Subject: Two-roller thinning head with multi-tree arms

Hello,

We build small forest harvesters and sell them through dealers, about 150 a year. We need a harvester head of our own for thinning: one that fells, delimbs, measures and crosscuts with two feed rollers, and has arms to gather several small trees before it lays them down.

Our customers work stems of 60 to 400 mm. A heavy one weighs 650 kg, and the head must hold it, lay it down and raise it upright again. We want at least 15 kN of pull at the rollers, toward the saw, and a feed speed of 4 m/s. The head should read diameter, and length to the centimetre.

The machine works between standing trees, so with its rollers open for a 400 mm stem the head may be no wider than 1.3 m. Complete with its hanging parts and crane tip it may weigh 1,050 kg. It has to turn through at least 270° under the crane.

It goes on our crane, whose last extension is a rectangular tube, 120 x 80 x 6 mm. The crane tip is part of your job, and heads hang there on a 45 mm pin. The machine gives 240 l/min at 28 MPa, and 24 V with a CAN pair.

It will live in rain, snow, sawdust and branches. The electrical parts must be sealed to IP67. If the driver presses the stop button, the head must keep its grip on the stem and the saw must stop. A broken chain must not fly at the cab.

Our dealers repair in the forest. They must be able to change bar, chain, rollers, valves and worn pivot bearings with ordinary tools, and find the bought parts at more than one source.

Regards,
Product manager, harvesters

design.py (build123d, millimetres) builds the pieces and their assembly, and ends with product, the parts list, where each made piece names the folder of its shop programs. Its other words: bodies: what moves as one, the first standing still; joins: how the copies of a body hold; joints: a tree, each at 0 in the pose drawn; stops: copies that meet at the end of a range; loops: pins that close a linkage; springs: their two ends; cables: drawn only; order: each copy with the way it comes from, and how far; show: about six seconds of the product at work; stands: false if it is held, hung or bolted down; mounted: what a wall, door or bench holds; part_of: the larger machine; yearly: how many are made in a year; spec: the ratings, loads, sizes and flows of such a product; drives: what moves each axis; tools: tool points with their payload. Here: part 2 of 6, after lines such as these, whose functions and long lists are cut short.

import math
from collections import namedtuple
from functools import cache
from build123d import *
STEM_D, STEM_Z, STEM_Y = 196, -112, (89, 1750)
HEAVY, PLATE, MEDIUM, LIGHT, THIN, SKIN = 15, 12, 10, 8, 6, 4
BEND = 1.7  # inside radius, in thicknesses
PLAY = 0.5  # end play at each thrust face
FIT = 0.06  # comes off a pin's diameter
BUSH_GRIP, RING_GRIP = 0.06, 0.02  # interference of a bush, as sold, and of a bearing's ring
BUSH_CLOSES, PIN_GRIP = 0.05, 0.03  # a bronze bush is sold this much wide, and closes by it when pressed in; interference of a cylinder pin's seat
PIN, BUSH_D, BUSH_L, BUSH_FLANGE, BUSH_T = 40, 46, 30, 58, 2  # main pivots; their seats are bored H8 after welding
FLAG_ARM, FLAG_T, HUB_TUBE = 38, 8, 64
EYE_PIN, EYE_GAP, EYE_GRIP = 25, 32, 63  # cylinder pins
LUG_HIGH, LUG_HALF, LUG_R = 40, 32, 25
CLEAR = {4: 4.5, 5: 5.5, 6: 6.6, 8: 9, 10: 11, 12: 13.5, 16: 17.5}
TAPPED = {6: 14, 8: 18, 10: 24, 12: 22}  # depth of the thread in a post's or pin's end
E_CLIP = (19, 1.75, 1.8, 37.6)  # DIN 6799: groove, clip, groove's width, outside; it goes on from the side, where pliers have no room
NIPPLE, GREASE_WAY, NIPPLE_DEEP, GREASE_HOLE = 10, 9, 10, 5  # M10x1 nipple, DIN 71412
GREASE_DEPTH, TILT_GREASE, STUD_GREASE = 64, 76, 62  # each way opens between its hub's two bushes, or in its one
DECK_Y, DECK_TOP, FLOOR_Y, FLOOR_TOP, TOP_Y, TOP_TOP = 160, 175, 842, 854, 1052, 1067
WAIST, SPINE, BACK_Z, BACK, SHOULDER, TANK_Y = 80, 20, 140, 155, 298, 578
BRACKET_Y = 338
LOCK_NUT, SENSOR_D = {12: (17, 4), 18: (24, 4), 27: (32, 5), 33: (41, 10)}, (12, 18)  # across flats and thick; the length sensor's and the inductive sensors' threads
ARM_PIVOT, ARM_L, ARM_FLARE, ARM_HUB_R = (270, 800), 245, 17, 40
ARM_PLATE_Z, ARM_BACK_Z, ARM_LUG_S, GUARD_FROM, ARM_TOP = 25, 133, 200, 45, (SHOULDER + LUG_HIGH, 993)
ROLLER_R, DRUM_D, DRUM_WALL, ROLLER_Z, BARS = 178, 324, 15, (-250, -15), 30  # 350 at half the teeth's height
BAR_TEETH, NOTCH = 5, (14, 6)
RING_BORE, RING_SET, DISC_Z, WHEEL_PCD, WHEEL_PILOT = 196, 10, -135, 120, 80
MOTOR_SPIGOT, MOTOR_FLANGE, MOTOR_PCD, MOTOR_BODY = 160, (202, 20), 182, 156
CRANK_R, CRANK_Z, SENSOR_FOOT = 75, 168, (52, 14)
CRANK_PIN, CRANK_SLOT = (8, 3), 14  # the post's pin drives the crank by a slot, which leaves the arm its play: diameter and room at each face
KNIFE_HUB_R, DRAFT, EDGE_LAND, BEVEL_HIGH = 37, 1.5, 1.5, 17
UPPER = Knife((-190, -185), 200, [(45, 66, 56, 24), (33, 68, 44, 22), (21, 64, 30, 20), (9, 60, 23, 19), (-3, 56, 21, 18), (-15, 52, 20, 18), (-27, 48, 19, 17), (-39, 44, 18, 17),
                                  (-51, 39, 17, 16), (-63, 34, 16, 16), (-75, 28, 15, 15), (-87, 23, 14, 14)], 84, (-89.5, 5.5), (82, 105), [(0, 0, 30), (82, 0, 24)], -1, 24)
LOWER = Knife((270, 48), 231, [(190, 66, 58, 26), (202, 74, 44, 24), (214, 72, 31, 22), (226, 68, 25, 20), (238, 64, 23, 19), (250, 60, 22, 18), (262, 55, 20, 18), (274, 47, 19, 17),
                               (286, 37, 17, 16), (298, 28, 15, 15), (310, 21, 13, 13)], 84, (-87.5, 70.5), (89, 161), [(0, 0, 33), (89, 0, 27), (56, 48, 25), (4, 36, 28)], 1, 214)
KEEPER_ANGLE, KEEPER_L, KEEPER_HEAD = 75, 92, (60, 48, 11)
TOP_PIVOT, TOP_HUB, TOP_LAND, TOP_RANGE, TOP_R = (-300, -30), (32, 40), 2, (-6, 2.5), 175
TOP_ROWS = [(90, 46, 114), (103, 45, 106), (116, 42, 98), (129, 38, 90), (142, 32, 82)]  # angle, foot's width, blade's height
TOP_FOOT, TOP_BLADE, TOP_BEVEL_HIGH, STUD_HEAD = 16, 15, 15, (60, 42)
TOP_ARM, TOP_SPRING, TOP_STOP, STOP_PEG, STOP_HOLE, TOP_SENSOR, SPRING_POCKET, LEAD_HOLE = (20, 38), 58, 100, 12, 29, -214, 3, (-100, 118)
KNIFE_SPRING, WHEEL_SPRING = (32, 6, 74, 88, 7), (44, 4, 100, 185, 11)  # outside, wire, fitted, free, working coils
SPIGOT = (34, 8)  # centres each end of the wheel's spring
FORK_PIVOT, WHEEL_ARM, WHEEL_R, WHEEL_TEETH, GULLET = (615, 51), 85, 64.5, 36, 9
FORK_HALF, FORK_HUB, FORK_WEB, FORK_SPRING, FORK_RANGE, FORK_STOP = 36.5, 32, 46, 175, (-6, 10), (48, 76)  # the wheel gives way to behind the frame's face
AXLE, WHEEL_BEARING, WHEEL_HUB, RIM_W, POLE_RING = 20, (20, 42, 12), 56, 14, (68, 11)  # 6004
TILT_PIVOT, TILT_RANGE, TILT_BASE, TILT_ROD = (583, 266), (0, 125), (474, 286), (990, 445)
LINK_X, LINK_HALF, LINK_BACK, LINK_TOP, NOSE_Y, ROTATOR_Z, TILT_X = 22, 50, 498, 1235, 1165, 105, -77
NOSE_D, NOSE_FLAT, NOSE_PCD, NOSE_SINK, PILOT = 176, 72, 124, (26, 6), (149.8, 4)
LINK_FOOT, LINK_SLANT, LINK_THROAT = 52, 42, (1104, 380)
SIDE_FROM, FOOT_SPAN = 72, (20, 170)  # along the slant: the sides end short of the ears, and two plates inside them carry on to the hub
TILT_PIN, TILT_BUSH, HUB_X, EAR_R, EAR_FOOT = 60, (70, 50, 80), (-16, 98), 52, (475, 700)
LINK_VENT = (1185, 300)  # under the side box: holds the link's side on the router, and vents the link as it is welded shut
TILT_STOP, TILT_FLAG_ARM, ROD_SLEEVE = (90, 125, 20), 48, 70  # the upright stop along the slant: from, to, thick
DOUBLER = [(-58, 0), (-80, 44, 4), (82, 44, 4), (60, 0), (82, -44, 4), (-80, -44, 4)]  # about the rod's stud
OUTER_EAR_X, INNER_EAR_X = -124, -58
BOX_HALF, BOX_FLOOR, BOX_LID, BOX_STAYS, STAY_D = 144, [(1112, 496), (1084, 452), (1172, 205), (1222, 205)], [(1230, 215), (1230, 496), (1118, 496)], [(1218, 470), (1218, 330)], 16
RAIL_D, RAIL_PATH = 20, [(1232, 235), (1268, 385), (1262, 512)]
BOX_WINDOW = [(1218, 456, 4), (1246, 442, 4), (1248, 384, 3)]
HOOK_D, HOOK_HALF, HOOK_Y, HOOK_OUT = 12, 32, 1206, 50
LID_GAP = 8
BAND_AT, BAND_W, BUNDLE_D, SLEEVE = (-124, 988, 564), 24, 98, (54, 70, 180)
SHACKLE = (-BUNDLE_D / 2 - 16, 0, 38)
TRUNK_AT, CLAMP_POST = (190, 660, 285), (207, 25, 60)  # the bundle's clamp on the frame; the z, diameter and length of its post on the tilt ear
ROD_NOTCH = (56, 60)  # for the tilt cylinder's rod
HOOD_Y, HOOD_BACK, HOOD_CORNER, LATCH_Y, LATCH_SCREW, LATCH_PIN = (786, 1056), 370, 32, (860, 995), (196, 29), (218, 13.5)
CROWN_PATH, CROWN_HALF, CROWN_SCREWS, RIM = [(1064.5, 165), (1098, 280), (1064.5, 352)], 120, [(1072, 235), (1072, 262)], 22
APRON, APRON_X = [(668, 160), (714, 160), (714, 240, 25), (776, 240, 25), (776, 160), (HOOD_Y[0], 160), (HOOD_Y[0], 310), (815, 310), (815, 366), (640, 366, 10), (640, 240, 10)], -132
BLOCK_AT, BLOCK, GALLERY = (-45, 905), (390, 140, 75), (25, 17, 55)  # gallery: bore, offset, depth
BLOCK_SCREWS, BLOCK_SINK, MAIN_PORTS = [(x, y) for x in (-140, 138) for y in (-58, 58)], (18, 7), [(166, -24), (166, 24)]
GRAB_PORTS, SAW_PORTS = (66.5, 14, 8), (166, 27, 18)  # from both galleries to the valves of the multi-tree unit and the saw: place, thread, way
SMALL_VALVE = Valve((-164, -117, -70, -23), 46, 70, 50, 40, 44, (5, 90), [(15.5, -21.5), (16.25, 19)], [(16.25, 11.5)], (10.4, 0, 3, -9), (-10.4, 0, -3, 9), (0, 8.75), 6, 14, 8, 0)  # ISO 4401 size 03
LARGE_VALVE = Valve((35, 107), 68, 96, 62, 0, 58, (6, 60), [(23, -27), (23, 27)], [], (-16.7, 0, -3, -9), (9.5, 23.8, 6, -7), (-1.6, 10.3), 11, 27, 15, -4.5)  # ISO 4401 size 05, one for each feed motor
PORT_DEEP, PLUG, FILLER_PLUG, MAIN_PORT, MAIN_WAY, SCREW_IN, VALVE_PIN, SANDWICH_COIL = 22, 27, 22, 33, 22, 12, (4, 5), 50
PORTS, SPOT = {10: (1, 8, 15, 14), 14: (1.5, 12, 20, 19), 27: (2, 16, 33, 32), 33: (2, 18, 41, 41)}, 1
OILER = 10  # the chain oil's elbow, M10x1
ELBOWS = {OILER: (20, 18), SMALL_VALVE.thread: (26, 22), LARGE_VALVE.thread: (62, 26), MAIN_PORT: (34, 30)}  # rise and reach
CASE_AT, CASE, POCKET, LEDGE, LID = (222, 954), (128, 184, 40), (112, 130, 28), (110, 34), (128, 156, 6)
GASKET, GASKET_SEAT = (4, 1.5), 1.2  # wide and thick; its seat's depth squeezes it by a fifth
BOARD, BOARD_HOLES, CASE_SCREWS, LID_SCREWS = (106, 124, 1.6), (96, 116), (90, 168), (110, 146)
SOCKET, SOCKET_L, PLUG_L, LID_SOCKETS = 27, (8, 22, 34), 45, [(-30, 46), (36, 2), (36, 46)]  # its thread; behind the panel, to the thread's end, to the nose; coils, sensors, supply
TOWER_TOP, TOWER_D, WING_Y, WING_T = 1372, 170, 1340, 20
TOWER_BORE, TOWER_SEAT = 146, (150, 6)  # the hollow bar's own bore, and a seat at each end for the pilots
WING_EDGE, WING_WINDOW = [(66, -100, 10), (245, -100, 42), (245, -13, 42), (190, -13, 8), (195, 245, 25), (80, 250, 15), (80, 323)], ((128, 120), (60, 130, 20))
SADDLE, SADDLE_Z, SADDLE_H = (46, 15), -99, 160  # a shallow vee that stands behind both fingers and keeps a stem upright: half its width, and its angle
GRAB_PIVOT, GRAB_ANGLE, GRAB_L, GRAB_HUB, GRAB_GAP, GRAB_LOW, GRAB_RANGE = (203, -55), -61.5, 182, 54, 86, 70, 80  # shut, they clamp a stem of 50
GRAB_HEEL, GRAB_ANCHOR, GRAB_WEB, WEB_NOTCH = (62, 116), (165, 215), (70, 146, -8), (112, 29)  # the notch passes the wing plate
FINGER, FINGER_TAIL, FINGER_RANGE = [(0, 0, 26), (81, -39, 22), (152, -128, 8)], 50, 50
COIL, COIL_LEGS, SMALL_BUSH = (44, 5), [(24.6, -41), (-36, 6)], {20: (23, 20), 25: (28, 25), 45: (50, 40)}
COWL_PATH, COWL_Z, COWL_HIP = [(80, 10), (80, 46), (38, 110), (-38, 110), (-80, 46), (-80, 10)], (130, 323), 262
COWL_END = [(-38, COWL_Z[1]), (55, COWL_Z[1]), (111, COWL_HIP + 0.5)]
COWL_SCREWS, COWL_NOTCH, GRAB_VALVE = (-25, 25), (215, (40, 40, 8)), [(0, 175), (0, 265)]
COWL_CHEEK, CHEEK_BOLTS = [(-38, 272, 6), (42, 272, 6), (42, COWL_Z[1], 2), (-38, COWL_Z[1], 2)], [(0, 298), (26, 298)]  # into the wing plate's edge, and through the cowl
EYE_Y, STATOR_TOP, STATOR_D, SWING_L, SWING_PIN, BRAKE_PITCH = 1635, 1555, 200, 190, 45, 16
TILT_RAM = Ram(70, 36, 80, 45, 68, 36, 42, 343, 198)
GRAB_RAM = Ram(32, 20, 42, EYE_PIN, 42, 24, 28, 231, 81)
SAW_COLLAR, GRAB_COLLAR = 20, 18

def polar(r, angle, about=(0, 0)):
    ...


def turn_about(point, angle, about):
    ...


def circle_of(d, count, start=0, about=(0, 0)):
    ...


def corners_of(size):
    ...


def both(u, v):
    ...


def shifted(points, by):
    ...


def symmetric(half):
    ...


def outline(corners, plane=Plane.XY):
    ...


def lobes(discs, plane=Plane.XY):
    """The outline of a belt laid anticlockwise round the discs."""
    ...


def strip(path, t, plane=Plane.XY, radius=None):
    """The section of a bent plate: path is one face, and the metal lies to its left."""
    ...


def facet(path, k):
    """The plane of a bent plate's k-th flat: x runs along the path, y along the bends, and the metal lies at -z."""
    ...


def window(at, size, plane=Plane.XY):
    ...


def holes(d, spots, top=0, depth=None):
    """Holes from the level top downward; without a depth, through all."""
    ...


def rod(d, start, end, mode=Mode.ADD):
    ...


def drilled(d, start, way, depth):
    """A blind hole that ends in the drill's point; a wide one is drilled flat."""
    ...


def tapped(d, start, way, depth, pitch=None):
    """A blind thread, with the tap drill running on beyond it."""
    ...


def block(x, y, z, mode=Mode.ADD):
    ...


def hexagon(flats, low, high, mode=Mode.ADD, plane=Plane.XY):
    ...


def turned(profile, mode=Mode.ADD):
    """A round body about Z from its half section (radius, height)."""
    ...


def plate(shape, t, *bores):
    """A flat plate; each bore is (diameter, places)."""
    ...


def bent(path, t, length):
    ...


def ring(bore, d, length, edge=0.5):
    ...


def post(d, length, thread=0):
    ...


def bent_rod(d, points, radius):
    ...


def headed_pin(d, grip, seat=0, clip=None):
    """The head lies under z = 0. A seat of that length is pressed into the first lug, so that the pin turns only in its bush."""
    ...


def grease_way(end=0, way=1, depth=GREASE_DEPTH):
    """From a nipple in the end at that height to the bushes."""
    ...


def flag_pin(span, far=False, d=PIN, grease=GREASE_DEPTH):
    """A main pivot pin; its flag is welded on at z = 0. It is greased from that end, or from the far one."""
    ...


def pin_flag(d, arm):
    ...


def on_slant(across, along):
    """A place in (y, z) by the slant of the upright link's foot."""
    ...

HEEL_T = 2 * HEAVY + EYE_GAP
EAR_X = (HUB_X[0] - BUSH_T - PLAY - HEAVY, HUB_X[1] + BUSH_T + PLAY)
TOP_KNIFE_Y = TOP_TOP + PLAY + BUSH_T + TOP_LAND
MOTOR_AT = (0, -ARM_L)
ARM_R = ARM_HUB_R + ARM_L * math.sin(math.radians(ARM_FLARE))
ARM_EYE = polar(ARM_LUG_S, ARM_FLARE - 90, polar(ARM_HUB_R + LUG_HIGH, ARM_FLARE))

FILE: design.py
GUARD_START = polar(GUARD_FROM, ARM_FLARE - 90, polar(ARM_HUB_R, ARM_FLARE))
ARM_HUB_Z = (HEAVY + PLAY + BUSH_T, BACK_Z - PLAY - BUSH_T)
MOTOR_SCREWS = circle_of(MOTOR_PCD, 8, 22.5)
MOTOR_FACE = ARM_PLATE_Z + HEAVY
WHEEL_FACE = DISC_Z + HEAVY
DRUM_L, DRUM_BORE = ROLLER_Z[1] - ROLLER_Z[0], DRUM_D - 2 * DRUM_WALL


@cache
def make_arm_plate():
    with BuildPart() as piece:
        extrude(lobes([(0, 0, ARM_HUB_R), (*MOTOR_AT, ARM_R)]), HEAVY)
        extrude(lobes([(*ARM_EYE, LUG_R), (70, -200, 40)]), HEAVY)
        holes(HUB_TUBE + 0.2, [(0, 0)])
        holes(MOTOR_SPIGOT, [MOTOR_AT])
        holes(12, shifted(MOTOR_SCREWS, MOTOR_AT))
        holes(EYE_PIN, [ARM_EYE])
    return piece.part


@cache
def make_arm_back():
    foot = polar(130, ARM_FLARE - 90, polar(ARM_HUB_R, ARM_FLARE))
    return plate(lobes([(0, 0, ARM_HUB_R), (-foot[0], foot[1], 0), (*foot, 0)]), PLATE, (HUB_TUBE + 0.2, [(0, 0)]))


@cache
def make_arm_hub():
    return ring(BUSH_D, HUB_TUBE, ARM_HUB_Z[1] - ARM_HUB_Z[0], 1)


@cache
def make_arm_guard():
    high = ARM_BACK_Z - PLATE - MOTOR_FACE
    with BuildPart() as piece:
        extrude(lobes([(0, 0, ARM_HUB_R), (*MOTOR_AT, ARM_R)]), high)
        extrude(lobes([(0, 0, ARM_HUB_R - THIN), (*MOTOR_AT, ARM_R - THIN)]), high, mode=Mode.SUBTRACT)
        inner = polar(20, 180 + ARM_FLARE, GUARD_START)
        outer = polar(20, ARM_FLARE, GUARD_START)
        extrude(outline(symmetric([inner, outer, (outer[0], 60)])), high, mode=Mode.SUBTRACT)
    return piece.part


@cache
def make_feed_motor():
    """Radial-piston wheel motor, its taper roller bearings in the nose; z = 0 is its flange's face."""
    d, t = MOTOR_FLANGE
    nose = WHEEL_FACE - MOTOR_FACE + 20
    with BuildPart() as piece:
        turned([(40.1, nose), (62, nose), (66, nose + 70), (MOTOR_SPIGOT / 2 - 0.1, -35), (MOTOR_SPIGOT / 2 - 0.1, 0), (d / 2, 0), (d / 2, t), (MOTOR_BODY / 2, t),
                (MOTOR_BODY / 2, 78), (MOTOR_BODY / 2 - 10, 90), (0, 90), (0, 70), (60.1, 70), (60.1, 20), (40.1, 20)])
        holes(CLEAR[12], MOTOR_SCREWS)
    return piece.part


@cache
def make_feed_shaft():
    face = WHEEL_FACE - MOTOR_FACE
    with BuildPart() as piece:
        turned([(0, face - 18), (WHEEL_PILOT / 2 - 1, face - 18), (WHEEL_PILOT / 2 - 0.1, face - 16), (WHEEL_PILOT / 2 - 0.1, face), (75, face), (75, face + 19), (40, face + 19), (40, 20.2), (60, 20.2), (60, 69.8), (0, 69.8)])
        holes(12, circle_of(WHEEL_PCD, 10, 18), face + 19, 19)
    return piece.part


@cache
def make_roller_drum():
    return ring(DRUM_BORE, DRUM_D, DRUM_L, 0)


@cache
def make_roller_disc():
    with BuildPart() as piece:
        Cylinder(DRUM_BORE / 2 - 0.2, HEAVY, align=(Align.CENTER, Align.CENTER, Align.MIN))
        holes(WHEEL_PILOT, [(0, 0)])
        holes(CLEAR[12], circle_of(WHEEL_PCD, 10, 18))
    return piece.part


@cache
def make_roller_ring():
    return ring(RING_BORE, DRUM_BORE - 0.4, MEDIUM, 0)


@cache
def make_grip_bar():
    """Every other bar is turned end for end, which staggers the teeth."""
    high, step, (wide, deep) = ROLLER_R - DRUM_D / 2, DRUM_L / (BAR_TEETH + 0.5), NOTCH
    edge = [(0, 0), (DRUM_L, 0), (DRUM_L, high)]
    for k in range(BAR_TEETH, 0, -1):
        edge += [(k * step + wide / 2, high), (k * step + wide / 4, high - deep), (k * step - wide / 4, high - deep), (k * step - wide / 2, high)]
    return plate(outline([*edge, (0, high)]), MEDIUM)


@cache
def make_crank_post():
    (d, room), r = CRANK_PIN, STAY_D / 2
    step, end = CRANK_Z - ARM_BACK_Z - room, CRANK_Z - ARM_BACK_Z + THIN + room
    with BuildPart() as piece:
        turned([(0, 0), (r - 0.5, 0), (r, 0.5), (r, step), (d / 2, step), (d / 2, end - 1), (d / 2 - 1, end), (0, end)])
    return piece.part


@cache
def make_diameter_sensor():
    """Stands behind the arm's pin; z = 0 is the back plate."""
    with BuildPart() as piece:
        rod(44, (0, 0, 24), (0, 0, 68))
        block((-12, 12), (0, 34), (24, 50))
        block((-6, 6), (30, 50), (0, 50))
        block((-SENSOR_FOOT[0] / 2 + 3, SENSOR_FOOT[0] / 2 - 3), (30, 50), (0, 6))
        holes(10.1, [(0, 0)], 50, 26)
        holes(CLEAR[6], both(15, 40))
    return piece.part


@cache
def make_sensor_crank():
    low = CRANK_Z - BACK
    with BuildPart() as piece:
        extrude(lobes([(0, 0, 10), (0, -CRANK_R - 3, 9)], Plane.XY.offset(low)), THIN)
        rod(10, (0, 0, low), (0, 0, 49.9))
        extrude(window((0, -CRANK_R), (CRANK_PIN[0] + 0.1, CRANK_SLOT, CRANK_PIN[0] / 2), Plane.XY.offset(low)), THIN, mode=Mode.SUBTRACT)
    return piece.part


# ---------------------------------------------------------------- knives; the rib's flat side lies on z = 0, the edge points to -z

def blade_section(centre, radius, angle, wide, rib, blade, high, end=0):
    """An angle: the blade lies on the stem, and the rib stiffens it. An end section leans inward for draft."""
    lean = math.tan(math.radians(DRAFT))
    corners = [(0, 0), (wide, 0), (wide - 0.15 * rib, 0.7 * rib), (blade + 5, rib), (blade, rib + 7), (blade - 2, high - BEVEL_HIGH - 1), (high * lean + 4, high), (high * lean, high)]
    return Wire.make_polygon([(*polar(end * up * lean, angle + 90, polar(radius + out, angle, centre)), -up) for out, up in corners])


def blade_loft(centre, radius, rows):
    onward = math.copysign(1, rows[1][0] - rows[0][0])
    return Solid.make_loft([blade_section(centre, radius, *row, onward * ((row == rows[0]) - (row == rows[-1]))) for row in rows])


def heel_plane(knife):
    return Plane.XY.rotated((0, 0, knife.heel[1]))


def heel_slot(knife):
    """The room of the cylinder's eye, formed by a core."""
    middle = knife.heel_side * (HEAVY + EYE_GAP / 2)
    return extrude(outline([(5, -90), (130, -90), (130, 90), (5, 90)], heel_plane(knife).offset(middle - EYE_GAP / 2)), EYE_GAP, mode=Mode.PRIVATE)


@cache
def knife_casting(knife_name, stock=0):
    knife = {"upper": UPPER, "lower": LOWER}[knife_name]
    low, high = knife.hub[0] - stock, knife.hub[1] + stock
    lean = math.tan(math.radians(DRAFT))
    with BuildPart() as piece:
        extrude(lobes(knife.heel_discs, heel_plane(knife)), knife.heel_side * HEEL_T, taper=DRAFT)
        add(heel_slot(knife), mode=Mode.SUBTRACT)
        turned([(0, low), (KNIFE_HUB_R + low * lean, low), (KNIFE_HUB_R, 0), (KNIFE_HUB_R - high * lean, high), (0, high)])
        add(blade_loft(knife.centre, knife.radius, [(*row, knife.high) for row in knife.rows]))
    return piece.part


def edge_radius(knife):
    return knife.radius + knife.high * math.tan(math.radians(DRAFT)) + EDGE_LAND


def bevel_ends(knife):
    """Angles on the arc between which the edge is bevelled to 30 degrees."""
    tip = knife.rows[-1][0]
    return knife.bevel, tip + math.copysign(4, tip - knife.bevel)


def driven_knife(knife_name):
    knife = {"upper": UPPER, "lower": LOWER}[knife_name]
    out = BEVEL_HIGH * math.tan(math.radians(30))
    path, (start, end) = edge_radius(knife) + out, bevel_ends(knife)
    plane = Plane((*knife.centre, 0), x_dir=(*polar(1, min(start, end)), 0), z_dir=(*polar(1, min(start, end) - 90), 0))
    with BuildPart() as piece:
        add(knife_casting(knife_name))
        vee = [(path, BEVEL_HIGH - knife.high), (path - 1.1 * out, -knife.high - 0.1 * BEVEL_HIGH), (path + 1.1 * out, -knife.high - 0.1 * BEVEL_HIGH)]
        revolve(outline(vee, plane), Axis((*knife.centre, 0), (0, 0, 1)), abs(end - start), mode=Mode.SUBTRACT)
        with Locations(Pos(*polar(path, start, knife.centre), BEVEL_HIGH - knife.high) * Rot(0, 0, start)):
            Cone(1.1 * out + 0.04, 0.04, 1.1 * BEVEL_HIGH, align=(Align.CENTER, Align.CENTER, Align.MAX), mode=Mode.SUBTRACT)  # the cutter's run-out
        holes(BUSH_D, [(0, 0)])
        holes(EYE_PIN, [polar(*knife.heel)])
    return piece.part


@cache
def make_right_knife():
    return driven_knife("upper")


def make_left_knife():
    with BuildPart() as piece:
        add(make_right_knife())
        mirror(about=Plane.YZ, mode=Mode.REPLACE)
    return piece.part


def make_lower_knife():
    return driven_knife("lower")


TOP_CENTRE = (-TOP_PIVOT[0], STEM_Z + STEM_D / 2 + 0.5 - TOP_R - TOP_PIVOT[1])
KNIFE_STOP_Z = TOP_PIVOT[1] + turn_about(TOP_CENTRE, TOP_RANGE[1], (0, 0))[1] + TOP_R + TOP_ROWS[0][1]
TOP_BEVEL = TOP_R + TOP_ROWS[2][2] * math.tan(math.radians(DRAFT)) + EDGE_LAND + TOP_BEVEL_HIGH * math.tan(math.radians(30))  # the radius of the bevel's foot


def top_bevel(hand):
    """Angle and height of the bevel's foot, which falls with the edge from its crown to past its end."""
    (crown, _, tall), (end, _, low) = TOP_ROWS[0], TOP_ROWS[-1]
    return [(crown + hand * turn, TOP_BEVEL_HIGH - tall + (tall - low) * turn / (end - crown)) for turn in range(0, end - crown + 5, 7)]


@cache
def top_knife_casting(stock=0):
    r, high = TOP_HUB
    with BuildPart() as piece:
        rows = [(180 - angle, *sizes) for angle, *sizes in TOP_ROWS[:0:-1]] + TOP_ROWS
        add(blade_loft(TOP_CENTRE, TOP_R, [(angle, wide, TOP_FOOT, TOP_BLADE, tall) for angle, wide, tall in rows]))
        extrude(lobes([(0, 0, TOP_ARM[0]), (TOP_STOP, 0, TOP_ARM[0])]), -TOP_ARM[1], taper=DRAFT)
        extrude(lobes([(TOP_STOP + 10, -2, 15), (154, -26, 14)]), 4 - TOP_ARM[1], taper=DRAFT)
        turned([(0, -high - stock), (r - 1.2, -high - stock), (r, 0), (r - 0.2, TOP_LAND + stock), (0, TOP_LAND + stock)])
    return piece.part


def make_top_knife():
    with BuildPart() as piece:
        add(top_knife_casting())
        rise, (start, low), (end, high) = 1.3 * BEVEL_HIGH, *top_bevel(1)[:2]
        out = rise / math.sqrt(3 - ((high - low) / math.radians(end - start) / TOP_BEVEL) ** 2)  # a 60 degree cone that runs down this slope
        for hand in (-1, 1):  # the edge is bevelled to 30 degrees
            vees = [Wire.make_polygon([(*polar(TOP_BEVEL + u, angle, TOP_CENTRE), z - v) for u, v in ((0, 0), (-out, rise), (out, rise))]) for angle, z in top_bevel(hand)]
            add(Solid.make_loft(vees), mode=Mode.SUBTRACT)
        holes(BUSH_D, [(0, 0)])
        holes(STOP_HOLE, [(TOP_STOP, 0)])
        rod(KNIFE_SPRING[0] + 1, (TOP_SPRING, TOP_ARM[0] - SPRING_POCKET, -TOP_ARM[1] / 2), (TOP_SPRING, 40, -TOP_ARM[1] / 2), Mode.SUBTRACT)
    return piece.part


def make_top_knife_stud():
    """z = 0 is the underside of the shoulder's top plate, into which it is pressed."""
    r, tight, end, (d, high) = (PIN - FIT) / 2, (PIN + PIN_GRIP) / 2, HEAVY + BUSH_T + TOP_HUB[1] + TOP_LAND + 2 * PLAY, STUD_HEAD
    with BuildPart() as piece:
        turned([(0, -high), (d / 2 - 2, -high), (d / 2, 2 - high), (d / 2, 0), (tight, 0), (tight, HEAVY - 1), (r, HEAVY), (r, end - 1), (r - 1, end), (0, end)])
        grease_way(-high, 1, STUD_GREASE)
        tapped(12, (0, 0, end), (0, 0, -1), TAPPED[12])
    return piece.part


def make_stop_peg():  # ISO 8734, m6
    return post(STOP_PEG + RING_GRIP, 50)


def make_spring_seat():
    high = TOP_KNIFE_Y + TOP_ARM[1] / 2 - TOP_TOP
    return plate(outline([(-266, 0), (-190, 0), (-190, 46, 10), (-266, 46, 10)]), PLATE, (12, [(TOP_PIVOT[0] + TOP_SPRING, high)]), (18, [(TOP_SENSOR, high)]))


def coil_spring(outside, wire, fitted, *_):
    return ring(outside - 2 * wire, outside, fitted, 0)


def make_knife_spring():
    return coil_spring(*KNIFE_SPRING)


def make_wheel_spring():
    return coil_spring(*WHEEL_SPRING)


@cache
def make_spring_spigot():
    return ring(CLEAR[12], *SPIGOT)


@cache
def make_knife_spacer():
    return ring(PIN + 0.3, 55, TOP_Y - FLOOR_TOP - (UPPER.hub[1] - UPPER.hub[0]) - 2 * (BUSH_T + PLAY))


def make_keeper():
    """Its double-D hole holds the lower knife's pin from turning."""
    d, flats, _ = KEEPER_HEAD
    with BuildPart() as piece:
        extrude(lobes([(0, 0, 44), (KEEPER_L + 16, -16, 8), (KEEPER_L + 16, 16, 8)]), LIGHT)
        extrude(window((KEEPER_L - 16, 0), (58, CLEAR[12], 4)), LIGHT, mode=Mode.SUBTRACT)
        with BuildSketch():
            Circle(d / 2 + 0.2)
            Rectangle(flats + 0.4, 2 * d, mode=Mode.INTERSECT)
        extrude(amount=LIGHT, mode=Mode.SUBTRACT)
    return piece.part


def make_lower_knife_pin():
    """z = 0 is the top of its head."""
    d, flats, head = KEEPER_HEAD
    r, end = (PIN - FIT) / 2, head + BRACKET_Y + HEAVY - DECK_Y + PLAY
    with BuildPart() as piece:
        turned([(0, 0), (d / 2 - 1, 0), (d / 2, 1), (d / 2, head), (r, head), (r, end - 2), (r - 1, end), (0, end)])
        for u in (-1, 1):
            block((u * flats / 2, u * d), (-d, d), (0, head), Mode.SUBTRACT)
        grease_way()
        tapped(12, (0, 0, end), (0, 0, -1), TAPPED[12])
    return piece.part


@cache
def make_end_washer():
    return ring(CLEAR[12], 55, 6)


@cache
def make_pin_flag():
    return pin_flag(PIN, FLAG_ARM)


def make_tilt_flag():
    return pin_flag(TILT_PIN, TILT_FLAG_ARM)


@cache
def make_cylinder_flag():
    return pin_flag(TILT_RAM.pin, TILT_FLAG_ARM)


@cache
def make_arm_pin():
    return flag_pin(BACK + MEDIUM)


def make_right_knife_pin():
    return flag_pin(TOP_TOP - FLOOR_Y, far=True)


def make_left_knife_pin():
    return flag_pin(TOP_TOP - FLOOR_Y)


def make_tilt_pin():
    return flag_pin(EAR_X[1] + HEAVY - EAR_X[0], d=TILT_PIN, grease=TILT_GREASE)


def make_tilt_base_pin():
    return flag_pin(INNER_EAR_X + HEAVY - OUTER_EAR_X, d=TILT_RAM.pin)


@cache
def make_cylinder_pin():
    return headed_pin(EYE_PIN, EYE_GRIP, HEAVY)


def make_base_pin():
    return headed_pin(EYE_PIN, EYE_GRIP, HEAVY, E_CLIP)


# ---------------------------------------------------------------- measuring unit; x runs from the fork's pivot to the wheel, y backward

FORK_INNER = FORK_HALF - THIN
STOP_TRAVEL = FORK_STOP[0] * math.radians(FORK_RANGE[1] - FORK_RANGE[0])
POLE_R = (WHEEL_HUB + POLE_RING[0]) / 4


@cache
def make_fork_cheek():
    stop = polar(FORK_STOP[0], FORK_STOP[1] - sum(FORK_RANGE) / 2)
    return plate(lobes([(0, 0, 23), (FORK_SPRING + 8, -8, 22), (*stop, 24)]), THIN, (FORK_HUB + 0.2, [(0, 0)]), (AXLE, [(WHEEL_ARM, 0)]), (round(AXLE + STOP_TRAVEL), [stop]), (12, [(WHEEL_ARM, POLE_R)]))


def make_fork_web():
    return plate(outline([(-FORK_WEB / 2, -FORK_INNER), (FORK_WEB / 2, -FORK_INNER), (FORK_WEB / 2, FORK_INNER), (-FORK_WEB / 2, FORK_INNER)]), PLATE, (12, [(0, 0)]))


def make_fork_hub():
    return ring(SMALL_BUSH[AXLE][0], FORK_HUB, 2 * FORK_HALF)


@cache
def make_fork_spacer():
    return ring(AXLE + 0.2, 28, WAIST - SPINE - FORK_HALF - PLAY)


@cache
def make_fork_pin():
    return headed_pin(AXLE, 2 * WAIST + PLAY)


def make_wheel_axle():
    return headed_pin(AXLE, 2 * FORK_HALF + PLAY)


@cache
def make_wheel_spacer():
    return ring(AXLE + 0.2, 25, WHEEL_BEARING[2], 0.3)


def make_measuring_wheel():
    seat, wide = WHEEL_BEARING[1] - RING_GRIP, WHEEL_BEARING[2]
    half = [(seat / 2 - 3, wide / 2), (seat / 2, wide / 2), (seat / 2, 1.5 * wide - 0.5), (seat / 2 + 0.5, 1.5 * wide), (WHEEL_HUB / 2 - 0.5, 1.5 * wide), (WHEEL_HUB / 2, 1.5 * wide - 0.5),
            (WHEEL_HUB / 2, RIM_W / 2), (WHEEL_R, RIM_W / 2)]
    with BuildPart() as piece:
        turned(half + [(r, -z) for r, z in reversed(half)])
        holes(GULLET, circle_of(2 * WHEEL_R, WHEEL_TEETH))
    return piece.part


def make_pole_ring():
    return ring(WHEEL_HUB + 0.04, *POLE_RING, 0.3)


def barrel_sensor(d, length):
    """Threaded all along; its face is at z = 0."""
    with BuildPart() as piece:
        rod(d, (0, 0, 0), (0, 0, length - 6))
        rod(d - 4, (0, 0, length - 6), (0, 0, length))
    return piece.part


def make_length_sensor():
    return barrel_sensor(SENSOR_D[0], 30)


def make_proximity_sensor():
    return barrel_sensor(SENSOR_D[1], 90)


def lock_nut(d):
    flats, t = LOCK_NUT[d]
    with BuildPart() as piece:
        hexagon(flats, 0, t)
        holes(d, [(0, 0)])
    return piece.part


# ---------------------------------------------------------------- tilt link; sketches in (y, z) of the upright head

def slant_to(across, z):
    return on_slant(across, (z - on_slant(across, 0)[1]) / math.sin(math.radians(LINK_SLANT)))


NOSE_Z = ROTATOR_Z + NOSE_FLAT
LINK_OUTER = [(LINK_TOP, NOSE_Z), (LINK_TOP, LINK_BACK), slant_to(LINK_FOOT, LINK_BACK), on_slant(LINK_FOOT, 0)]
LINK_INNER = [on_slant(-LINK_FOOT, 0), slant_to(-LINK_FOOT, LINK_THROAT[1]), LINK_THROAT, (NOSE_Y, NOSE_Z)]
STRAP_W = 2 * (LINK_HALF - PLATE)
HUB_R, SLEEVE_X = LINK_FOOT - LIGHT, TILT_X + TILT_RAM.wide / 2 + PLAY
ROD_FLAG = polar(TILT_FLAG_ARM, 180, TILT_ROD)
NOSE_BOLTS = circle_of(NOSE_PCD, 6)
RAIL_X = BOX_HALF + THIN / 2
RAIL_POINTS = [(-RAIL_X, *p) for p in RAIL_PATH] + [(RAIL_X, *p) for p in reversed(RAIL_PATH)]
HOOK_POINTS = [(-HOOK_HALF, 0, 0), (-HOOK_HALF, 0, HOOK_OUT), (HOOK_HALF, 0, HOOK_OUT), (HOOK_HALF, 0, 0)]
RAIL_BEND, HOOK_BEND = 40, 24


@cache
def make_link_side():
    r = round(BEND * LIGHT)
    edge = [LINK_OUTER[0], (*LINK_OUTER[1], r + LIGHT), (*LINK_OUTER[2], r + LIGHT), on_slant(LINK_FOOT, SIDE_FROM), on_slant(-LINK_FOOT, SIDE_FROM),
            (*LINK_INNER[1], r), (*LINK_INNER[2], r), LINK_INNER[3]]
    return plate(outline(edge), PLATE, (ROD_SLEEVE + 0.2, [TILT_ROD]), (12, [ROD_FLAG]), (CLEAR[6], [LINK_VENT]))


@cache
def make_link_foot():
    start, end = FOOT_SPAN
    with BuildPart() as piece:
        extrude(outline([(start, -HUB_R), (end, -HUB_R), (end, HUB_R), (start, HUB_R)]), PLATE)
        holes(2 * HUB_R, [(0, 0)])
    return piece.part


def make_tilt_hub():
    return ring(TILT_BUSH[0], 2 * HUB_R, HUB_X[1] - HUB_X[0], 1)


def make_rod_sleeve():
    """Runs through both sides of the link, and out to the rod's eye."""
    return ring(TILT_RAM.pin, ROD_SLEEVE, LINK_X + LINK_HALF - SLEEVE_X, 1)


def make_link_doubler():
    return plate(outline(DOUBLER), THIN, (ROD_SLEEVE + 0.2, [(0, 0)]))


def make_outer_strap():
    return bent(LINK_OUTER, LIGHT, STRAP_W)


def make_inner_strap():
    return bent(LINK_INNER, LIGHT, STRAP_W)


def make_link_nose():
    """z runs downward from the link's top."""
    high, (pilot, rise) = LINK_TOP - NOSE_Y, PILOT
    with BuildPart() as piece:
        turned([(25, -rise), (pilot / 2 - 1, -rise), (pilot / 2, 1 - rise), (pilot / 2, 0), (NOSE_D / 2, 0), (NOSE_D / 2, high - 2), (NOSE_D / 2 - 2, high), (25, high)])
        block((-NOSE_D, NOSE_D), (NOSE_FLAT, NOSE_D), (-rise, high), Mode.SUBTRACT)
        holes(CLEAR[16], NOSE_BOLTS)
        holes(NOSE_SINK[0], NOSE_BOLTS, high, NOSE_SINK[1])
    return piece.part


def make_tilt_stud():
    """A plain pin without a shoulder; the rod's eye turns on the end that stands out of the sleeve."""
    span = LINK_X + LINK_HALF - TILT_X + TILT_RAM.wide / 2 + PLAY
    with BuildPart() as piece:
        add(flag_pin(span, d=TILT_RAM.pin, grease=0))
        tapped(12, (0, 0, span + FLAG_T), (0, 0, -1), TAPPED[12])
    return piece.part


def under_rail(k):
    """The rail's underside along its k-th straight."""
    a, b = Vector(*RAIL_PATH[k]), Vector(*RAIL_PATH[k + 1])
    way = (b - a).normalized()
    return a + Vector(-way.Y, way.X) * RAIL_D / 2, way


@cache
def make_box_side():
    (a, way_a), (b, way_b) = under_rail(0), under_rail(1)
    knee = a + way_a * ((b - a).cross(way_b).Z / way_a.cross(way_b).Z)
    end = b + way_b * 80
    edge = [(*BOX_FLOOR[0], 6), (*BOX_FLOOR[1], 11), (*BOX_FLOOR[2], 11), BOX_FLOOR[3], (a.X, a.Y), (knee.X, knee.Y, RAIL_BEND - RAIL_D / 2), (end.X, end.Y), (*BOX_LID[1], 6)]
    return plate(outline(edge) - outline(BOX_WINDOW), THIN, (CLEAR[8], BOX_STAYS))


@cache
def make_box_floor():
    return bent(BOX_FLOOR, SKIN, BOX_HALF - LINK_HALF)


@cache
def make_box_lid():
    return bent(BOX_LID, SKIN, BOX_HALF - LINK_HALF - 2 * LID_GAP)


@cache
def make_lid_stay():
    return post(STAY_D, BOX_HALF - LINK_HALF - PLAY, 8)


def make_guard_rail():
    return bent_rod(RAIL_D, RAIL_POINTS, RAIL_BEND)


def make_hose_hook():
    return bent_rod(HOOK_D, HOOK_POINTS, HOOK_BEND)


HOOK_AT = Vector(LINK_X, HOOK_Y, LINK_BACK + HOOK_OUT)
BAND = Plane(BAND_AT, x_dir=(0.15, -1, 0), z_dir=(1, 0.15, 0))
HANGER_WAY = BAND.from_local_coords(SHACKLE) - HOOK_AT


def make_snap_hook():
    """The hanger runs along x from the middle of the hook's rod."""
    r = HOOK_D / 2 + 10
    with BuildPart() as piece:
        with BuildLine() as path:
            add(lobes([(r - 4 - HOOK_D / 2 - 3, 0, r), (SLEEVE[1] - r - 4, 0, r)]).edges())
        with BuildSketch(Plane(path.wire() @ 0, z_dir=path.wire() % 0)):
            Circle(4)
        sweep(path=path.wire())
    return piece.part


def make_hanger_sleeve():
    d, start, end = SLEEVE
    with BuildPart() as piece:
        rod(d, (start, 0, 0), (end, 0, 0))
        rod(9, (end, 0, 0), (HANGER_WAY.length - 6, 0, 0))
    return piece.part


def make_band_clamp():
    with BuildPart() as piece:
        add(ring(BUNDLE_D + 1, BUNDLE_D + 7, BAND_W, 0).moved(Pos(0, 0, -BAND_W / 2)))
        block((-BUNDLE_D / 2 - 8, -BUNDLE_D / 2 - 2), (-12, 12), (-BAND_W / 2, BAND_W / 2))
        rod(6, (-BUNDLE_D / 2 - 6, 0, 0), SHACKLE)
        with Locations(SHACKLE):
            Sphere(6)  # the shackle
        rod(10, (-20, BUNDLE_D / 2 + 7, 0), (30, BUNDLE_D / 2 + 7, 0))  # its screw
    return piece.part


def make_clamp_post():
    return post(*CLAMP_POST[1:], 10)


def make_bundle_clamp():
    """A rubber-lined clamp; z = 0 is its foot on the post, and the bundle runs along y."""
    middle = (TRUNK_AT[2] - CLAMP_POST[0], TRUNK_AT[0] - EAR_X[1] - HEAVY - CLAMP_POST[2])
    with BuildPart() as piece:
        block((-14, middle[0]), (-15, 15), (0, THIN))
        rod(BUNDLE_D + 12, (middle[0], -15, middle[1]), (middle[0], 15, middle[1]))
        rod(BUNDLE_D, (middle[0], -15, middle[1]), (middle[0], 15, middle[1]), Mode.SUBTRACT)
        holes(CLEAR[10], [(0, 0)])
    return piece.part


@cache
def grommet(hole, bore):
    """Its plate lies from z = 0 to HEAVY."""
    r = hole / 2
    with BuildPart() as piece:
        turned([(bore / 2, -2), (r, -2), (r + 1, 0), (r, 0), (r, HEAVY), (r + 3, HEAVY), (r + 2, HEAVY + 2), (bore / 2, HEAVY + 2)])
    return piece.part


# ---------------------------------------------------------------- hood, valves and computer

HOOD_PATH = symmetric([(SHOULDER, BACK), (SHOULDER, HOOD_BACK - HOOD_CORNER), (SHOULDER - HOOD_CORNER, HOOD_BACK)])


def make_hood_shell():
    """z runs down from its top."""
    with BuildPart() as piece:
        extrude(strip(HOOD_PATH, SKIN), HOOD_Y[1] - HOOD_Y[0])
        high = HOOD_Y[1] - HOOD_Y[0]
        extrude(window((TILT_X, high), (ROD_NOTCH[0], 2 * ROD_NOTCH[1], 20), Plane.XZ.offset(-HOOD_BACK)), SKIN, mode=Mode.SUBTRACT)
        for y in LATCH_Y:
            for v in (-1, 1):
                rod(CLEAR[6], (-2 * SHOULDER, LATCH_SCREW[0], HOOD_Y[1] - y + v * LATCH_SCREW[1]), (2 * SHOULDER, LATCH_SCREW[0], HOOD_Y[1] - y + v * LATCH_SCREW[1]), Mode.SUBTRACT)
    return piece.part


def make_hood_top():
    return plate(outline([HOOD_PATH[0], *[(*c, 11) for c in HOOD_PATH[1:-1]], HOOD_PATH[-1]]), SKIN)

def make_hood_crown():
    return bent(CROWN_PATH, SKIN, 2 * CROWN_HALF)


@cache
def make_crown_cheek():
    top = HOOD_Y[1] + SKIN
    return plate(outline([(top, CROWN_PATH[0][1]), CROWN_PATH[0], (*CROWN_PATH[1], 11), CROWN_PATH[2], (top, CROWN_PATH[2][1])]), SKIN, (6, CROWN_SCREWS))


@cache
def make_hood_rim():
    (low, high), back = (HOOD_Y[0], HOOD_Y[1] + SKIN), HOOD_BACK - HOOD_CORNER
    return plate(outline([(low, 165, 4), (low + RIM, 165, 4), (low + RIM, back - RIM, 8), (high - RIM, back - RIM, 8), (high - RIM, 165, 4), (high, 165, 4), (high, back, 8), (low, back, 8)]), PLATE)


def make_hood_apron():
    return plate(outline(APRON), SKIN)


@cache
def make_latch_base():
    """x is the head's z; z = 0 is the hood's side."""
    with BuildPart() as piece:
        extrude(outline([(164, -26, 4), (LATCH_SCREW[0], -39, 10), (240, -20, 4), (240, 20, 4), (LATCH_SCREW[0], 39, 10), (164, 26, 4)]), 2.5)
        for v in (-1, 1):
            block((172, 226), (v * 20.2, v * 22.5), (2.5, 18))
        rod(5.1, (LATCH_PIN[0], -30, LATCH_PIN[1]), (LATCH_PIN[0], 30, LATCH_PIN[1]), Mode.SUBTRACT)
        holes(CLEAR[6], [(LATCH_SCREW[0], v * LATCH_SCREW[1]) for v in (-1, 1)])
        holes(4, [(LATCH_SCREW[0] + u, v * (LATCH_SCREW[1] - 2.5)) for u in (-14, 14) for v in (-1, 1)])
    return piece.part


@cache
def make_latch_lever():
    bar = BACK_Z + 2
    with BuildPart() as piece:
        extrude(outline([(178, 8), (215, 6), (310, 6), (312, 12), (225, 21), (178, 21)], Plane.XZ.offset(-20)), 40)
        block((170, 305), (-17.5, 17.5), (0, 10), Mode.SUBTRACT)
        for v in (-1, 1):
            rod(5, (232, 5 * v, 19.5), (296, 11 * v, 13))  # pressed ribs
        block((170, 200), (-11, 11), (0, 30), Mode.SUBTRACT)
        add(bent_rod(6, [(190, -14.5, 14), (bar, -14.5, 3.5), (bar, 14.5, 3.5), (190, 14.5, 14)], 3.5))  # the bail
        rod(5, (LATCH_PIN[0], -22.5, LATCH_PIN[1]), (LATCH_PIN[0], 22.5, LATCH_PIN[1]))
    return piece.part


def valve_holes(valve):
    """Each valve's P, T, A and B in the block's face: place, way and depth."""
    deep, found = GALLERY[2], []
    for x in valve.at:
        for u, v, *slant in (valve.p, valve.t):  # slanted past the work ports' ways, each into its own gallery
            found.append(((x + u, v, BLOCK[2]), tuple(Vector(*slant, -deep).normalized()), deep))
        found += [((x + valve.work[0], s * valve.work[1], BLOCK[2]), (0, 0, -1), PORT_DEEP) for s in (-1, 1)]
    return found


def valve_screws(valve):
    return [(x + u, v) for x in valve.at for u, v in symmetric(valve.screws)]


def side_ports():
    """In each long side: x, height, thread, and the way's bore and depth."""
    (_, wide, high), (_, offset, deep) = BLOCK, GALLERY
    return [*[(x + valve.way_at, high - PORT_DEEP, valve.thread, valve.way, wide / 2 - valve.work[1] - valve.way / 2 + 4) for valve in (SMALL_VALVE, LARGE_VALVE) for x in valve.at],
            *[(x, high - deep, d, way, wide / 2 - offset - 4) for x, d, way in (GRAB_PORTS, SAW_PORTS)]]


def oil_port(d, start, way):
    pitch, stud, spot, _ = PORTS[d]
    rod(spot, start, Vector(start) + Vector(way) * SPOT, Mode.SUBTRACT)
    tapped(d, start, way, SPOT + stud + 2 * pitch, pitch)


def make_valve_block():
    """Pressure runs along the gallery at -y and return along that at +y; each valve's A leaves at -y and its B at +y."""
    (long, wide, high), (bore, offset, deep) = BLOCK, GALLERY
    with BuildPart() as piece:
        Box(*BLOCK, align=(Align.CENTER, Align.CENTER, Align.MIN))
        holes(CLEAR[10], BLOCK_SCREWS)
        holes(BLOCK_SINK[0], BLOCK_SCREWS, high, BLOCK_SINK[1])
        for v in (-1, 1):
            for u in (-1, 1):
                oil_port(PLUG, (u * long / 2, v * offset, high - deep), (-u, 0, 0))
            rod(bore, (-long / 2, v * offset, high - deep), (long / 2, v * offset, high - deep), Mode.SUBTRACT)
            for x, z, d, way, depth in side_ports():
                oil_port(d, (x, v * wide / 2, z), (0, -v, 0))
                drilled(way, (x, v * wide / 2, z), (0, -v, 0), depth)
        for spot in MAIN_PORTS:
            oil_port(MAIN_PORT, (*spot, high), (0, 0, -1))
            drilled(MAIN_WAY, (*spot, high), (0, 0, -1), deep - 4)
        for valve in (SMALL_VALVE, LARGE_VALVE):
            for start, way, depth in valve_holes(valve):
                drilled(valve.port_d, start, way, depth)
            for spot in valve_screws(valve):
                tapped(valve.screw[0], (*spot, high), (0, 0, -1), SCREW_IN + 2)
            for x in valve.at:
                for u, v in valve.pins:
                    drilled(VALVE_PIN[0], (x + u, v, high), (0, 0, -1), VALVE_PIN[1])
    return piece.part


def spool_valve(valve):
    axis = valve.coil / 2 + 3
    with BuildPart() as piece:
        Box(valve.wide, valve.long, valve.high, align=(Align.CENTER, Align.CENTER, Align.MIN))
        for v in (-1, 1):
            rod(valve.coil, (0, v * valve.long / 2, axis), (0, v * (valve.long / 2 + valve.coil + 4), axis))
            block((-14, 14), (v * (valve.long / 2 + 12), v * (valve.long / 2 + 40)), (axis, axis + valve.coil / 2 + 22))  # plug
        spots = symmetric(valve.screws)
        holes(CLEAR[valve.screw[0]], spots)
        holes(2 * valve.screw[0] - 0.5, spots, valve.high, valve.base + valve.high - valve.screw[1] + SCREW_IN)
    return piece.part


@cache
def make_small_valve():
    return spool_valve(SMALL_VALVE)


@cache
def make_large_valve():
    return spool_valve(LARGE_VALVE)


@cache
def make_sandwich_valve():
    valve = SMALL_VALVE
    axis, end = valve.base / 2, valve.long / 2
    with BuildPart() as piece:
        Box(valve.wide, valve.long, valve.base, align=(Align.CENTER, Align.CENTER, Align.MIN))
        rod(36, (0, -end, axis), (0, -end - SANDWICH_COIL, axis))  # its coil
        hexagon(24, end, end + 14, plane=Plane((0, 0, axis), x_dir=(1, 0, 0), z_dir=(0, 1, 0)))  # the cartridge of its port valves
        holes(CLEAR[valve.screw[0]], symmetric(valve.screws))
    return piece.part


def adaptor(thread, elbow=False):
    """A hose adaptor with an ISO 9974-2 stud; its collar holds the sealing ring. An elbow points to +x."""
    (rise, reach), (_, stud, spot, flats) = ELBOWS[thread] if elbow else (12 + thread, 0), PORTS[thread]
    with BuildPart() as piece:
        rod(thread, (0, 0, -stud), (0, 0, 0))
        rod(spot - 1.1, (0, 0, 0), (0, 0, 2))
        hexagon(flats, 2, 10)
        rod(thread, (0, 0, 10), (0, 0, rise + elbow * (thread / 2 + 1)))
        if elbow:
            rod(thread - 1, (0, 0, rise), (reach, 0, rise))
            rod(2 * thread / 3 - 1, (0, 0, rise), (reach, 0, rise), Mode.SUBTRACT)
        rod(2 * thread / 3, (0, 0, -stud), (0, 0, rise + elbow * thread / 3), Mode.SUBTRACT)
    return piece.part


@cache
def make_small_adaptor():
    return adaptor(SMALL_VALVE.thread)


@cache
def make_small_elbow():
    return adaptor(SMALL_VALVE.thread, elbow=True)


@cache
def make_large_adaptor():
    return adaptor(LARGE_VALVE.thread)


@cache
def make_large_elbow():
    return adaptor(LARGE_VALVE.thread, elbow=True)


@cache
def make_main_elbow():
    return adaptor(MAIN_PORT, elbow=True)


def make_oil_elbow():
    return adaptor(OILER, elbow=True)


def screw_plug(thread, head, high, deep, key):
    with BuildPart() as piece:
        rod(thread, (0, 0, -deep), (0, 0, 0))
        rod(head, (0, 0, 0), (0, 0, high))
        hexagon(key, -3, high, Mode.SUBTRACT)
    return piece.part


@cache
def make_gallery_plug():  # ISO 9974-4
    return screw_plug(PLUG, PORTS[PLUG][2] - 1, 5, PORTS[PLUG][1], 12)


def make_filler_plug():
    with BuildPart() as piece:
        rod(FILLER_PLUG, (0, 0, -14), (0, 0, 0))
        hexagon(27, 0, 8)
        rod(24, (0, 0, 8), (0, 0, 20))  # the breather's cap
    return piece.part


def make_grease_plug():  # DIN 908
    return screw_plug(NIPPLE, 14, 3, 8, 5)


def gasket_edge(plane=Plane.XY, less=0):
    out = GASKET[0] - less
    return window((0, 0), (POCKET[0] + 2 * out, POCKET[1] + 2 * out, 7 + out), plane)


def make_computer_case():
    with BuildPart() as piece:
        extrude(window((0, 0), (*CASE[:2], 6)), CASE[2])
        extrude(window((0, 0), (*POCKET[:2], 7), Plane.XY.offset(CASE[2])), -POCKET[2], mode=Mode.SUBTRACT)
        extrude(window((0, 0), (POCKET[0], LEDGE[0], 7), Plane.XY.offset(CASE[2])), -LEDGE[1], mode=Mode.SUBTRACT)
        extrude(gasket_edge(Plane.XY.offset(CASE[2])), -GASKET_SEAT, mode=Mode.SUBTRACT)
        holes(CLEAR[6], corners_of(CASE_SCREWS))
        for spot in corners_of(LID_SCREWS):
            tapped(4, (*spot, CASE[2]), (0, 0, -1), 12)
        for spot in corners_of(BOARD_HOLES):
            tapped(3, (*spot, CASE[2] - POCKET[2]), (0, 0, -1), 7.5)
    return piece.part


def make_computer_lid():
    return plate(window((0, 0), (*LID[:2], 6)), LID[2], (CLEAR[4], corners_of(LID_SCREWS)), (SOCKET + 0.3, LID_SOCKETS))


def make_lid_gasket():
    with BuildPart() as piece:
        extrude(gasket_edge(less=0.3), GASKET[1])
        extrude(window((0, 0), (*POCKET[:2], 7)), GASKET[1], mode=Mode.SUBTRACT)
    return piece.part


def make_head_board():
    return plate(window((0, 0), (*BOARD[:2], 5)), BOARD[2], (3.2, corners_of(BOARD_HOLES)))


@cache
def make_panel_socket():
    """Goes in from behind; its flange holds the panel's sealing ring, under z = 0."""
    behind, threaded, nose = SOCKET_L
    with BuildPart() as piece:
        turned([(0, -behind), (11, -behind), (11, -3), (17, -3), (17, 0), (SOCKET / 2, 0), (SOCKET / 2, threaded), (11, threaded), (11, nose), (0, nose)])
    return piece.part


@cache
def make_harness_plug():
    """Keyed, and locked on its socket's nose by a bayonet ring."""
    _, threaded, nose = SOCKET_L
    with BuildPart() as piece:
        turned([(11, threaded), (15, threaded), (16, threaded + 1), (16, threaded + 18), (12, threaded + 20), (12, threaded + PLUG_L - 8), (8, threaded + PLUG_L), (0, threaded + PLUG_L), (0, nose), (11, nose)])
    return piece.part


# ---------------------------------------------------------------- multi-tree unit; an arm lies along x from its pivot

HEEL_AT = polar(*GRAB_HEEL)
COIL_L = GRAB_GAP - HEAVY - 2 * PLAY
SADDLE_TIP = (SADDLE[0], SADDLE_Z - SADDLE[0] * math.tan(math.radians(SADDLE[1])))
SADDLE_PATH = [SADDLE_TIP, (0, SADDLE_Z), (-SADDLE_TIP[0], SADDLE_TIP[1])]
ANCHOR_GRIP = WING_T + GRAB_COLLAR + GRAB_RAM.wide + PLAY


def make_tower():
    high, r, seat, deep = TOWER_TOP - LINK_TOP, TOWER_D / 2, TOWER_SEAT[0] / 2, TOWER_SEAT[1]
    half = [(TOWER_BORE / 2, deep), (seat, deep), (seat, 0.5), (seat + 0.5, 0), (r - 0.5, 0), (r, 0.5)]
    with BuildPart() as piece:
        turned([*half, *[(u, high - v) for u, v in reversed(half)]])
    return piece.part


def make_wing_plate():
    (u, v), size = WING_WINDOW
    with BuildPart() as piece:
        extrude(outline([(0, SADDLE_Z), *symmetric([SADDLE_TIP, *WING_EDGE])]), WING_T)
        for at in both(u, v):
            extrude(window(at, size), WING_T, mode=Mode.SUBTRACT)
        holes(TOWER_D + 0.2, [(0, 0)])
        holes(GRAB_HUB + 0.2, both(*GRAB_PIVOT))
        holes(GRAB_RAM.pin, both(*GRAB_ANCHOR))
        holes(8, GRAB_VALVE)
        for x in COWL_SCREWS:
            tapped(8, (x, COWL_Z[1], WING_T / 2), (0, -1, 0), 16)
        for u in (-1, 1):
            tapped(8, (u * COWL_PATH[0][0], CHEEK_BOLTS[0][1], WING_T / 2), (-u, 0, 0), 16)
    return piece.part


def make_stem_saddle():
    return bent(SADDLE_PATH, MEDIUM, SADDLE_H)


@cache
def make_grab_hub():
    return ring(SMALL_BUSH[EYE_PIN][0], GRAB_HUB, GRAB_GAP - 2 * PLAY)


@cache
def make_grab_plate():
    return plate(lobes([(0, 0, 34), (GRAB_L, 0, 28), (*HEEL_AT, 25)]), PLATE, (EYE_PIN, [(0, 0), (GRAB_L, 0), HEEL_AT]), (6, shifted(COIL_LEGS[1:], (GRAB_L, 0))))


@cache
def make_grab_web():
    (start, end, _), (along, high) = GRAB_WEB, WEB_NOTCH
    return plate(outline([(start, high), (along, high, 6), (along, 0), (end, 0), (end, GRAB_GAP), (start, GRAB_GAP)]), PLATE)


@cache
def make_heel_sleeve():
    return ring(EYE_PIN + 0.3, 32, GRAB_GAP - GRAB_COLLAR - GRAB_RAM.wide - PLAY)


@cache
def make_anchor_pin():
    return headed_pin(GRAB_RAM.pin, ANCHOR_GRIP, WING_T)


@cache
def make_anchor_boss():
    return ring(GRAB_RAM.pin, GRAB_RAM.eye, GRAB_COLLAR - PLAY)


@cache
def make_grab_pin():
    return headed_pin(EYE_PIN, GRAB_GAP + 2 * PLATE + PLAY)


@cache
def make_grab_finger():
    with BuildPart() as piece:
        extrude(lobes(FINGER[:2]), HEAVY)
        extrude(lobes(FINGER[1:]), HEAVY)
        extrude(lobes([(0, GRAB_WEB[2] + 17, 17), (-FINGER_TAIL, GRAB_WEB[2] + 10, 10)]), HEAVY)  # the tail stops on the arm's web
        corner = Vector(GRAB_WEB[1] - GRAB_L, GRAB_WEB[2] - PLATE)
        nose = math.degrees(math.atan2(corner.Y, corner.X) + math.asin(8 / corner.length)) + FINGER_RANGE
        extrude(lobes([(0, 0, 8), (*polar(44, nose), 8)]), HEAVY)  # and this nose when it is folded
        holes(EYE_PIN + 0.2, [(0, 0)])
    return piece.part


@cache
def make_finger_sleeve():
    return ring(EYE_PIN + 0.3, 32, COIL_L)


@cache
def make_finger_spring():
    outside, wire = COIL
    with BuildPart() as piece:
        add(ring(outside - 2 * wire, outside, COIL_L, 0))
        for leg, z, way in zip(COIL_LEGS, (COIL_L - wire, wire), (1, -1)):
            root = Vector(*leg).normalized() * (outside - wire) / 2
            add(bent_rod(wire - 0.2, [(root.X, root.Y, z), (*leg, z), (*leg, z + way * (wire + 10))], 4))
    return piece.part


def make_cowl():
    length, hip = COWL_Z[1] - COWL_Z[0], COWL_HIP - COWL_Z[0]
    slope = math.dist(*COWL_PATH[1:3])
    with BuildPart() as piece:
        extrude(strip(COWL_PATH, SKIN), length)
        extrude(outline([(6, length), (slope - 8, hip), (slope + 40, hip), (slope + 40, length)], facet(COWL_PATH, 1)), -40, mode=Mode.SUBTRACT)
        extrude(outline([(slope - 6, length), (8, hip), (-40, hip), (-40, length)], facet(COWL_PATH, 3)), -40, mode=Mode.SUBTRACT)
        block((-36, 36), (90, 120), (hip, length), Mode.SUBTRACT)
        extrude(window((COWL_PATH[0][1], COWL_NOTCH[0] - COWL_Z[0]), COWL_NOTCH[1], Plane.YZ), 100, both=True, mode=Mode.SUBTRACT)  # for the hoses
        rod(CLEAR[8], *[(x, CHEEK_BOLTS[1][0], CHEEK_BOLTS[1][1] - COWL_Z[0]) for x in (-100, 100)], Mode.SUBTRACT)
    return piece.part


def make_cowl_end():
    """Its section lies in (y, z) about the wing plate's middle."""
    path, wide = COWL_END, 2 * COWL_PATH[0][0]
    slope, narrow = math.dist(*path[1:]), COWL_PATH[0][0] - COWL_PATH[2][0]
    with BuildPart() as piece:
        extrude(strip(path, SKIN), wide)
        for edge, way in ((0, 1), (wide, -1)):
            extrude(outline([(6, edge), (slope, edge + way * narrow), (slope, edge)], facet(path, 1)), -SKIN, mode=Mode.SUBTRACT)
        extrude(window((64, wide / 2), (24, 96, 6), facet(path, 0)), -SKIN, mode=Mode.SUBTRACT)
        for x in COWL_SCREWS:
            rod(CLEAR[8], (0, COWL_Z[1] - 1, wide / 2 + x), (0, COWL_Z[1] + 10, wide / 2 + x), Mode.SUBTRACT)
    return piece.part


@cache
def make_cowl_cheek():
    return plate(outline(COWL_CHEEK), SKIN, (CLEAR[8], CHEEK_BOLTS))


def make_grab_valve():
    half = (GRAB_VALVE[1][1] - GRAB_VALVE[0][1]) / 2
    with BuildPart() as piece:
        extrude(window((0, 0), (60, 2 * half + 24, 4)), 8)
        block((-30, 30), (12 - half, half - 12), (8, 45))
        for v in (-1, 1):
            rod(32, (0, 17 * v, 45), (0, 17 * v, 85))  # coils
        holes(CLEAR[8], [(0, -half), (0, half)])
    return piece.part


# ---------------------------------------------------------------- rotator, swing link and crane tip

EYE_Z, CROWN_Z = EYE_Y - TOWER_TOP, STATOR_TOP - TOWER_TOP
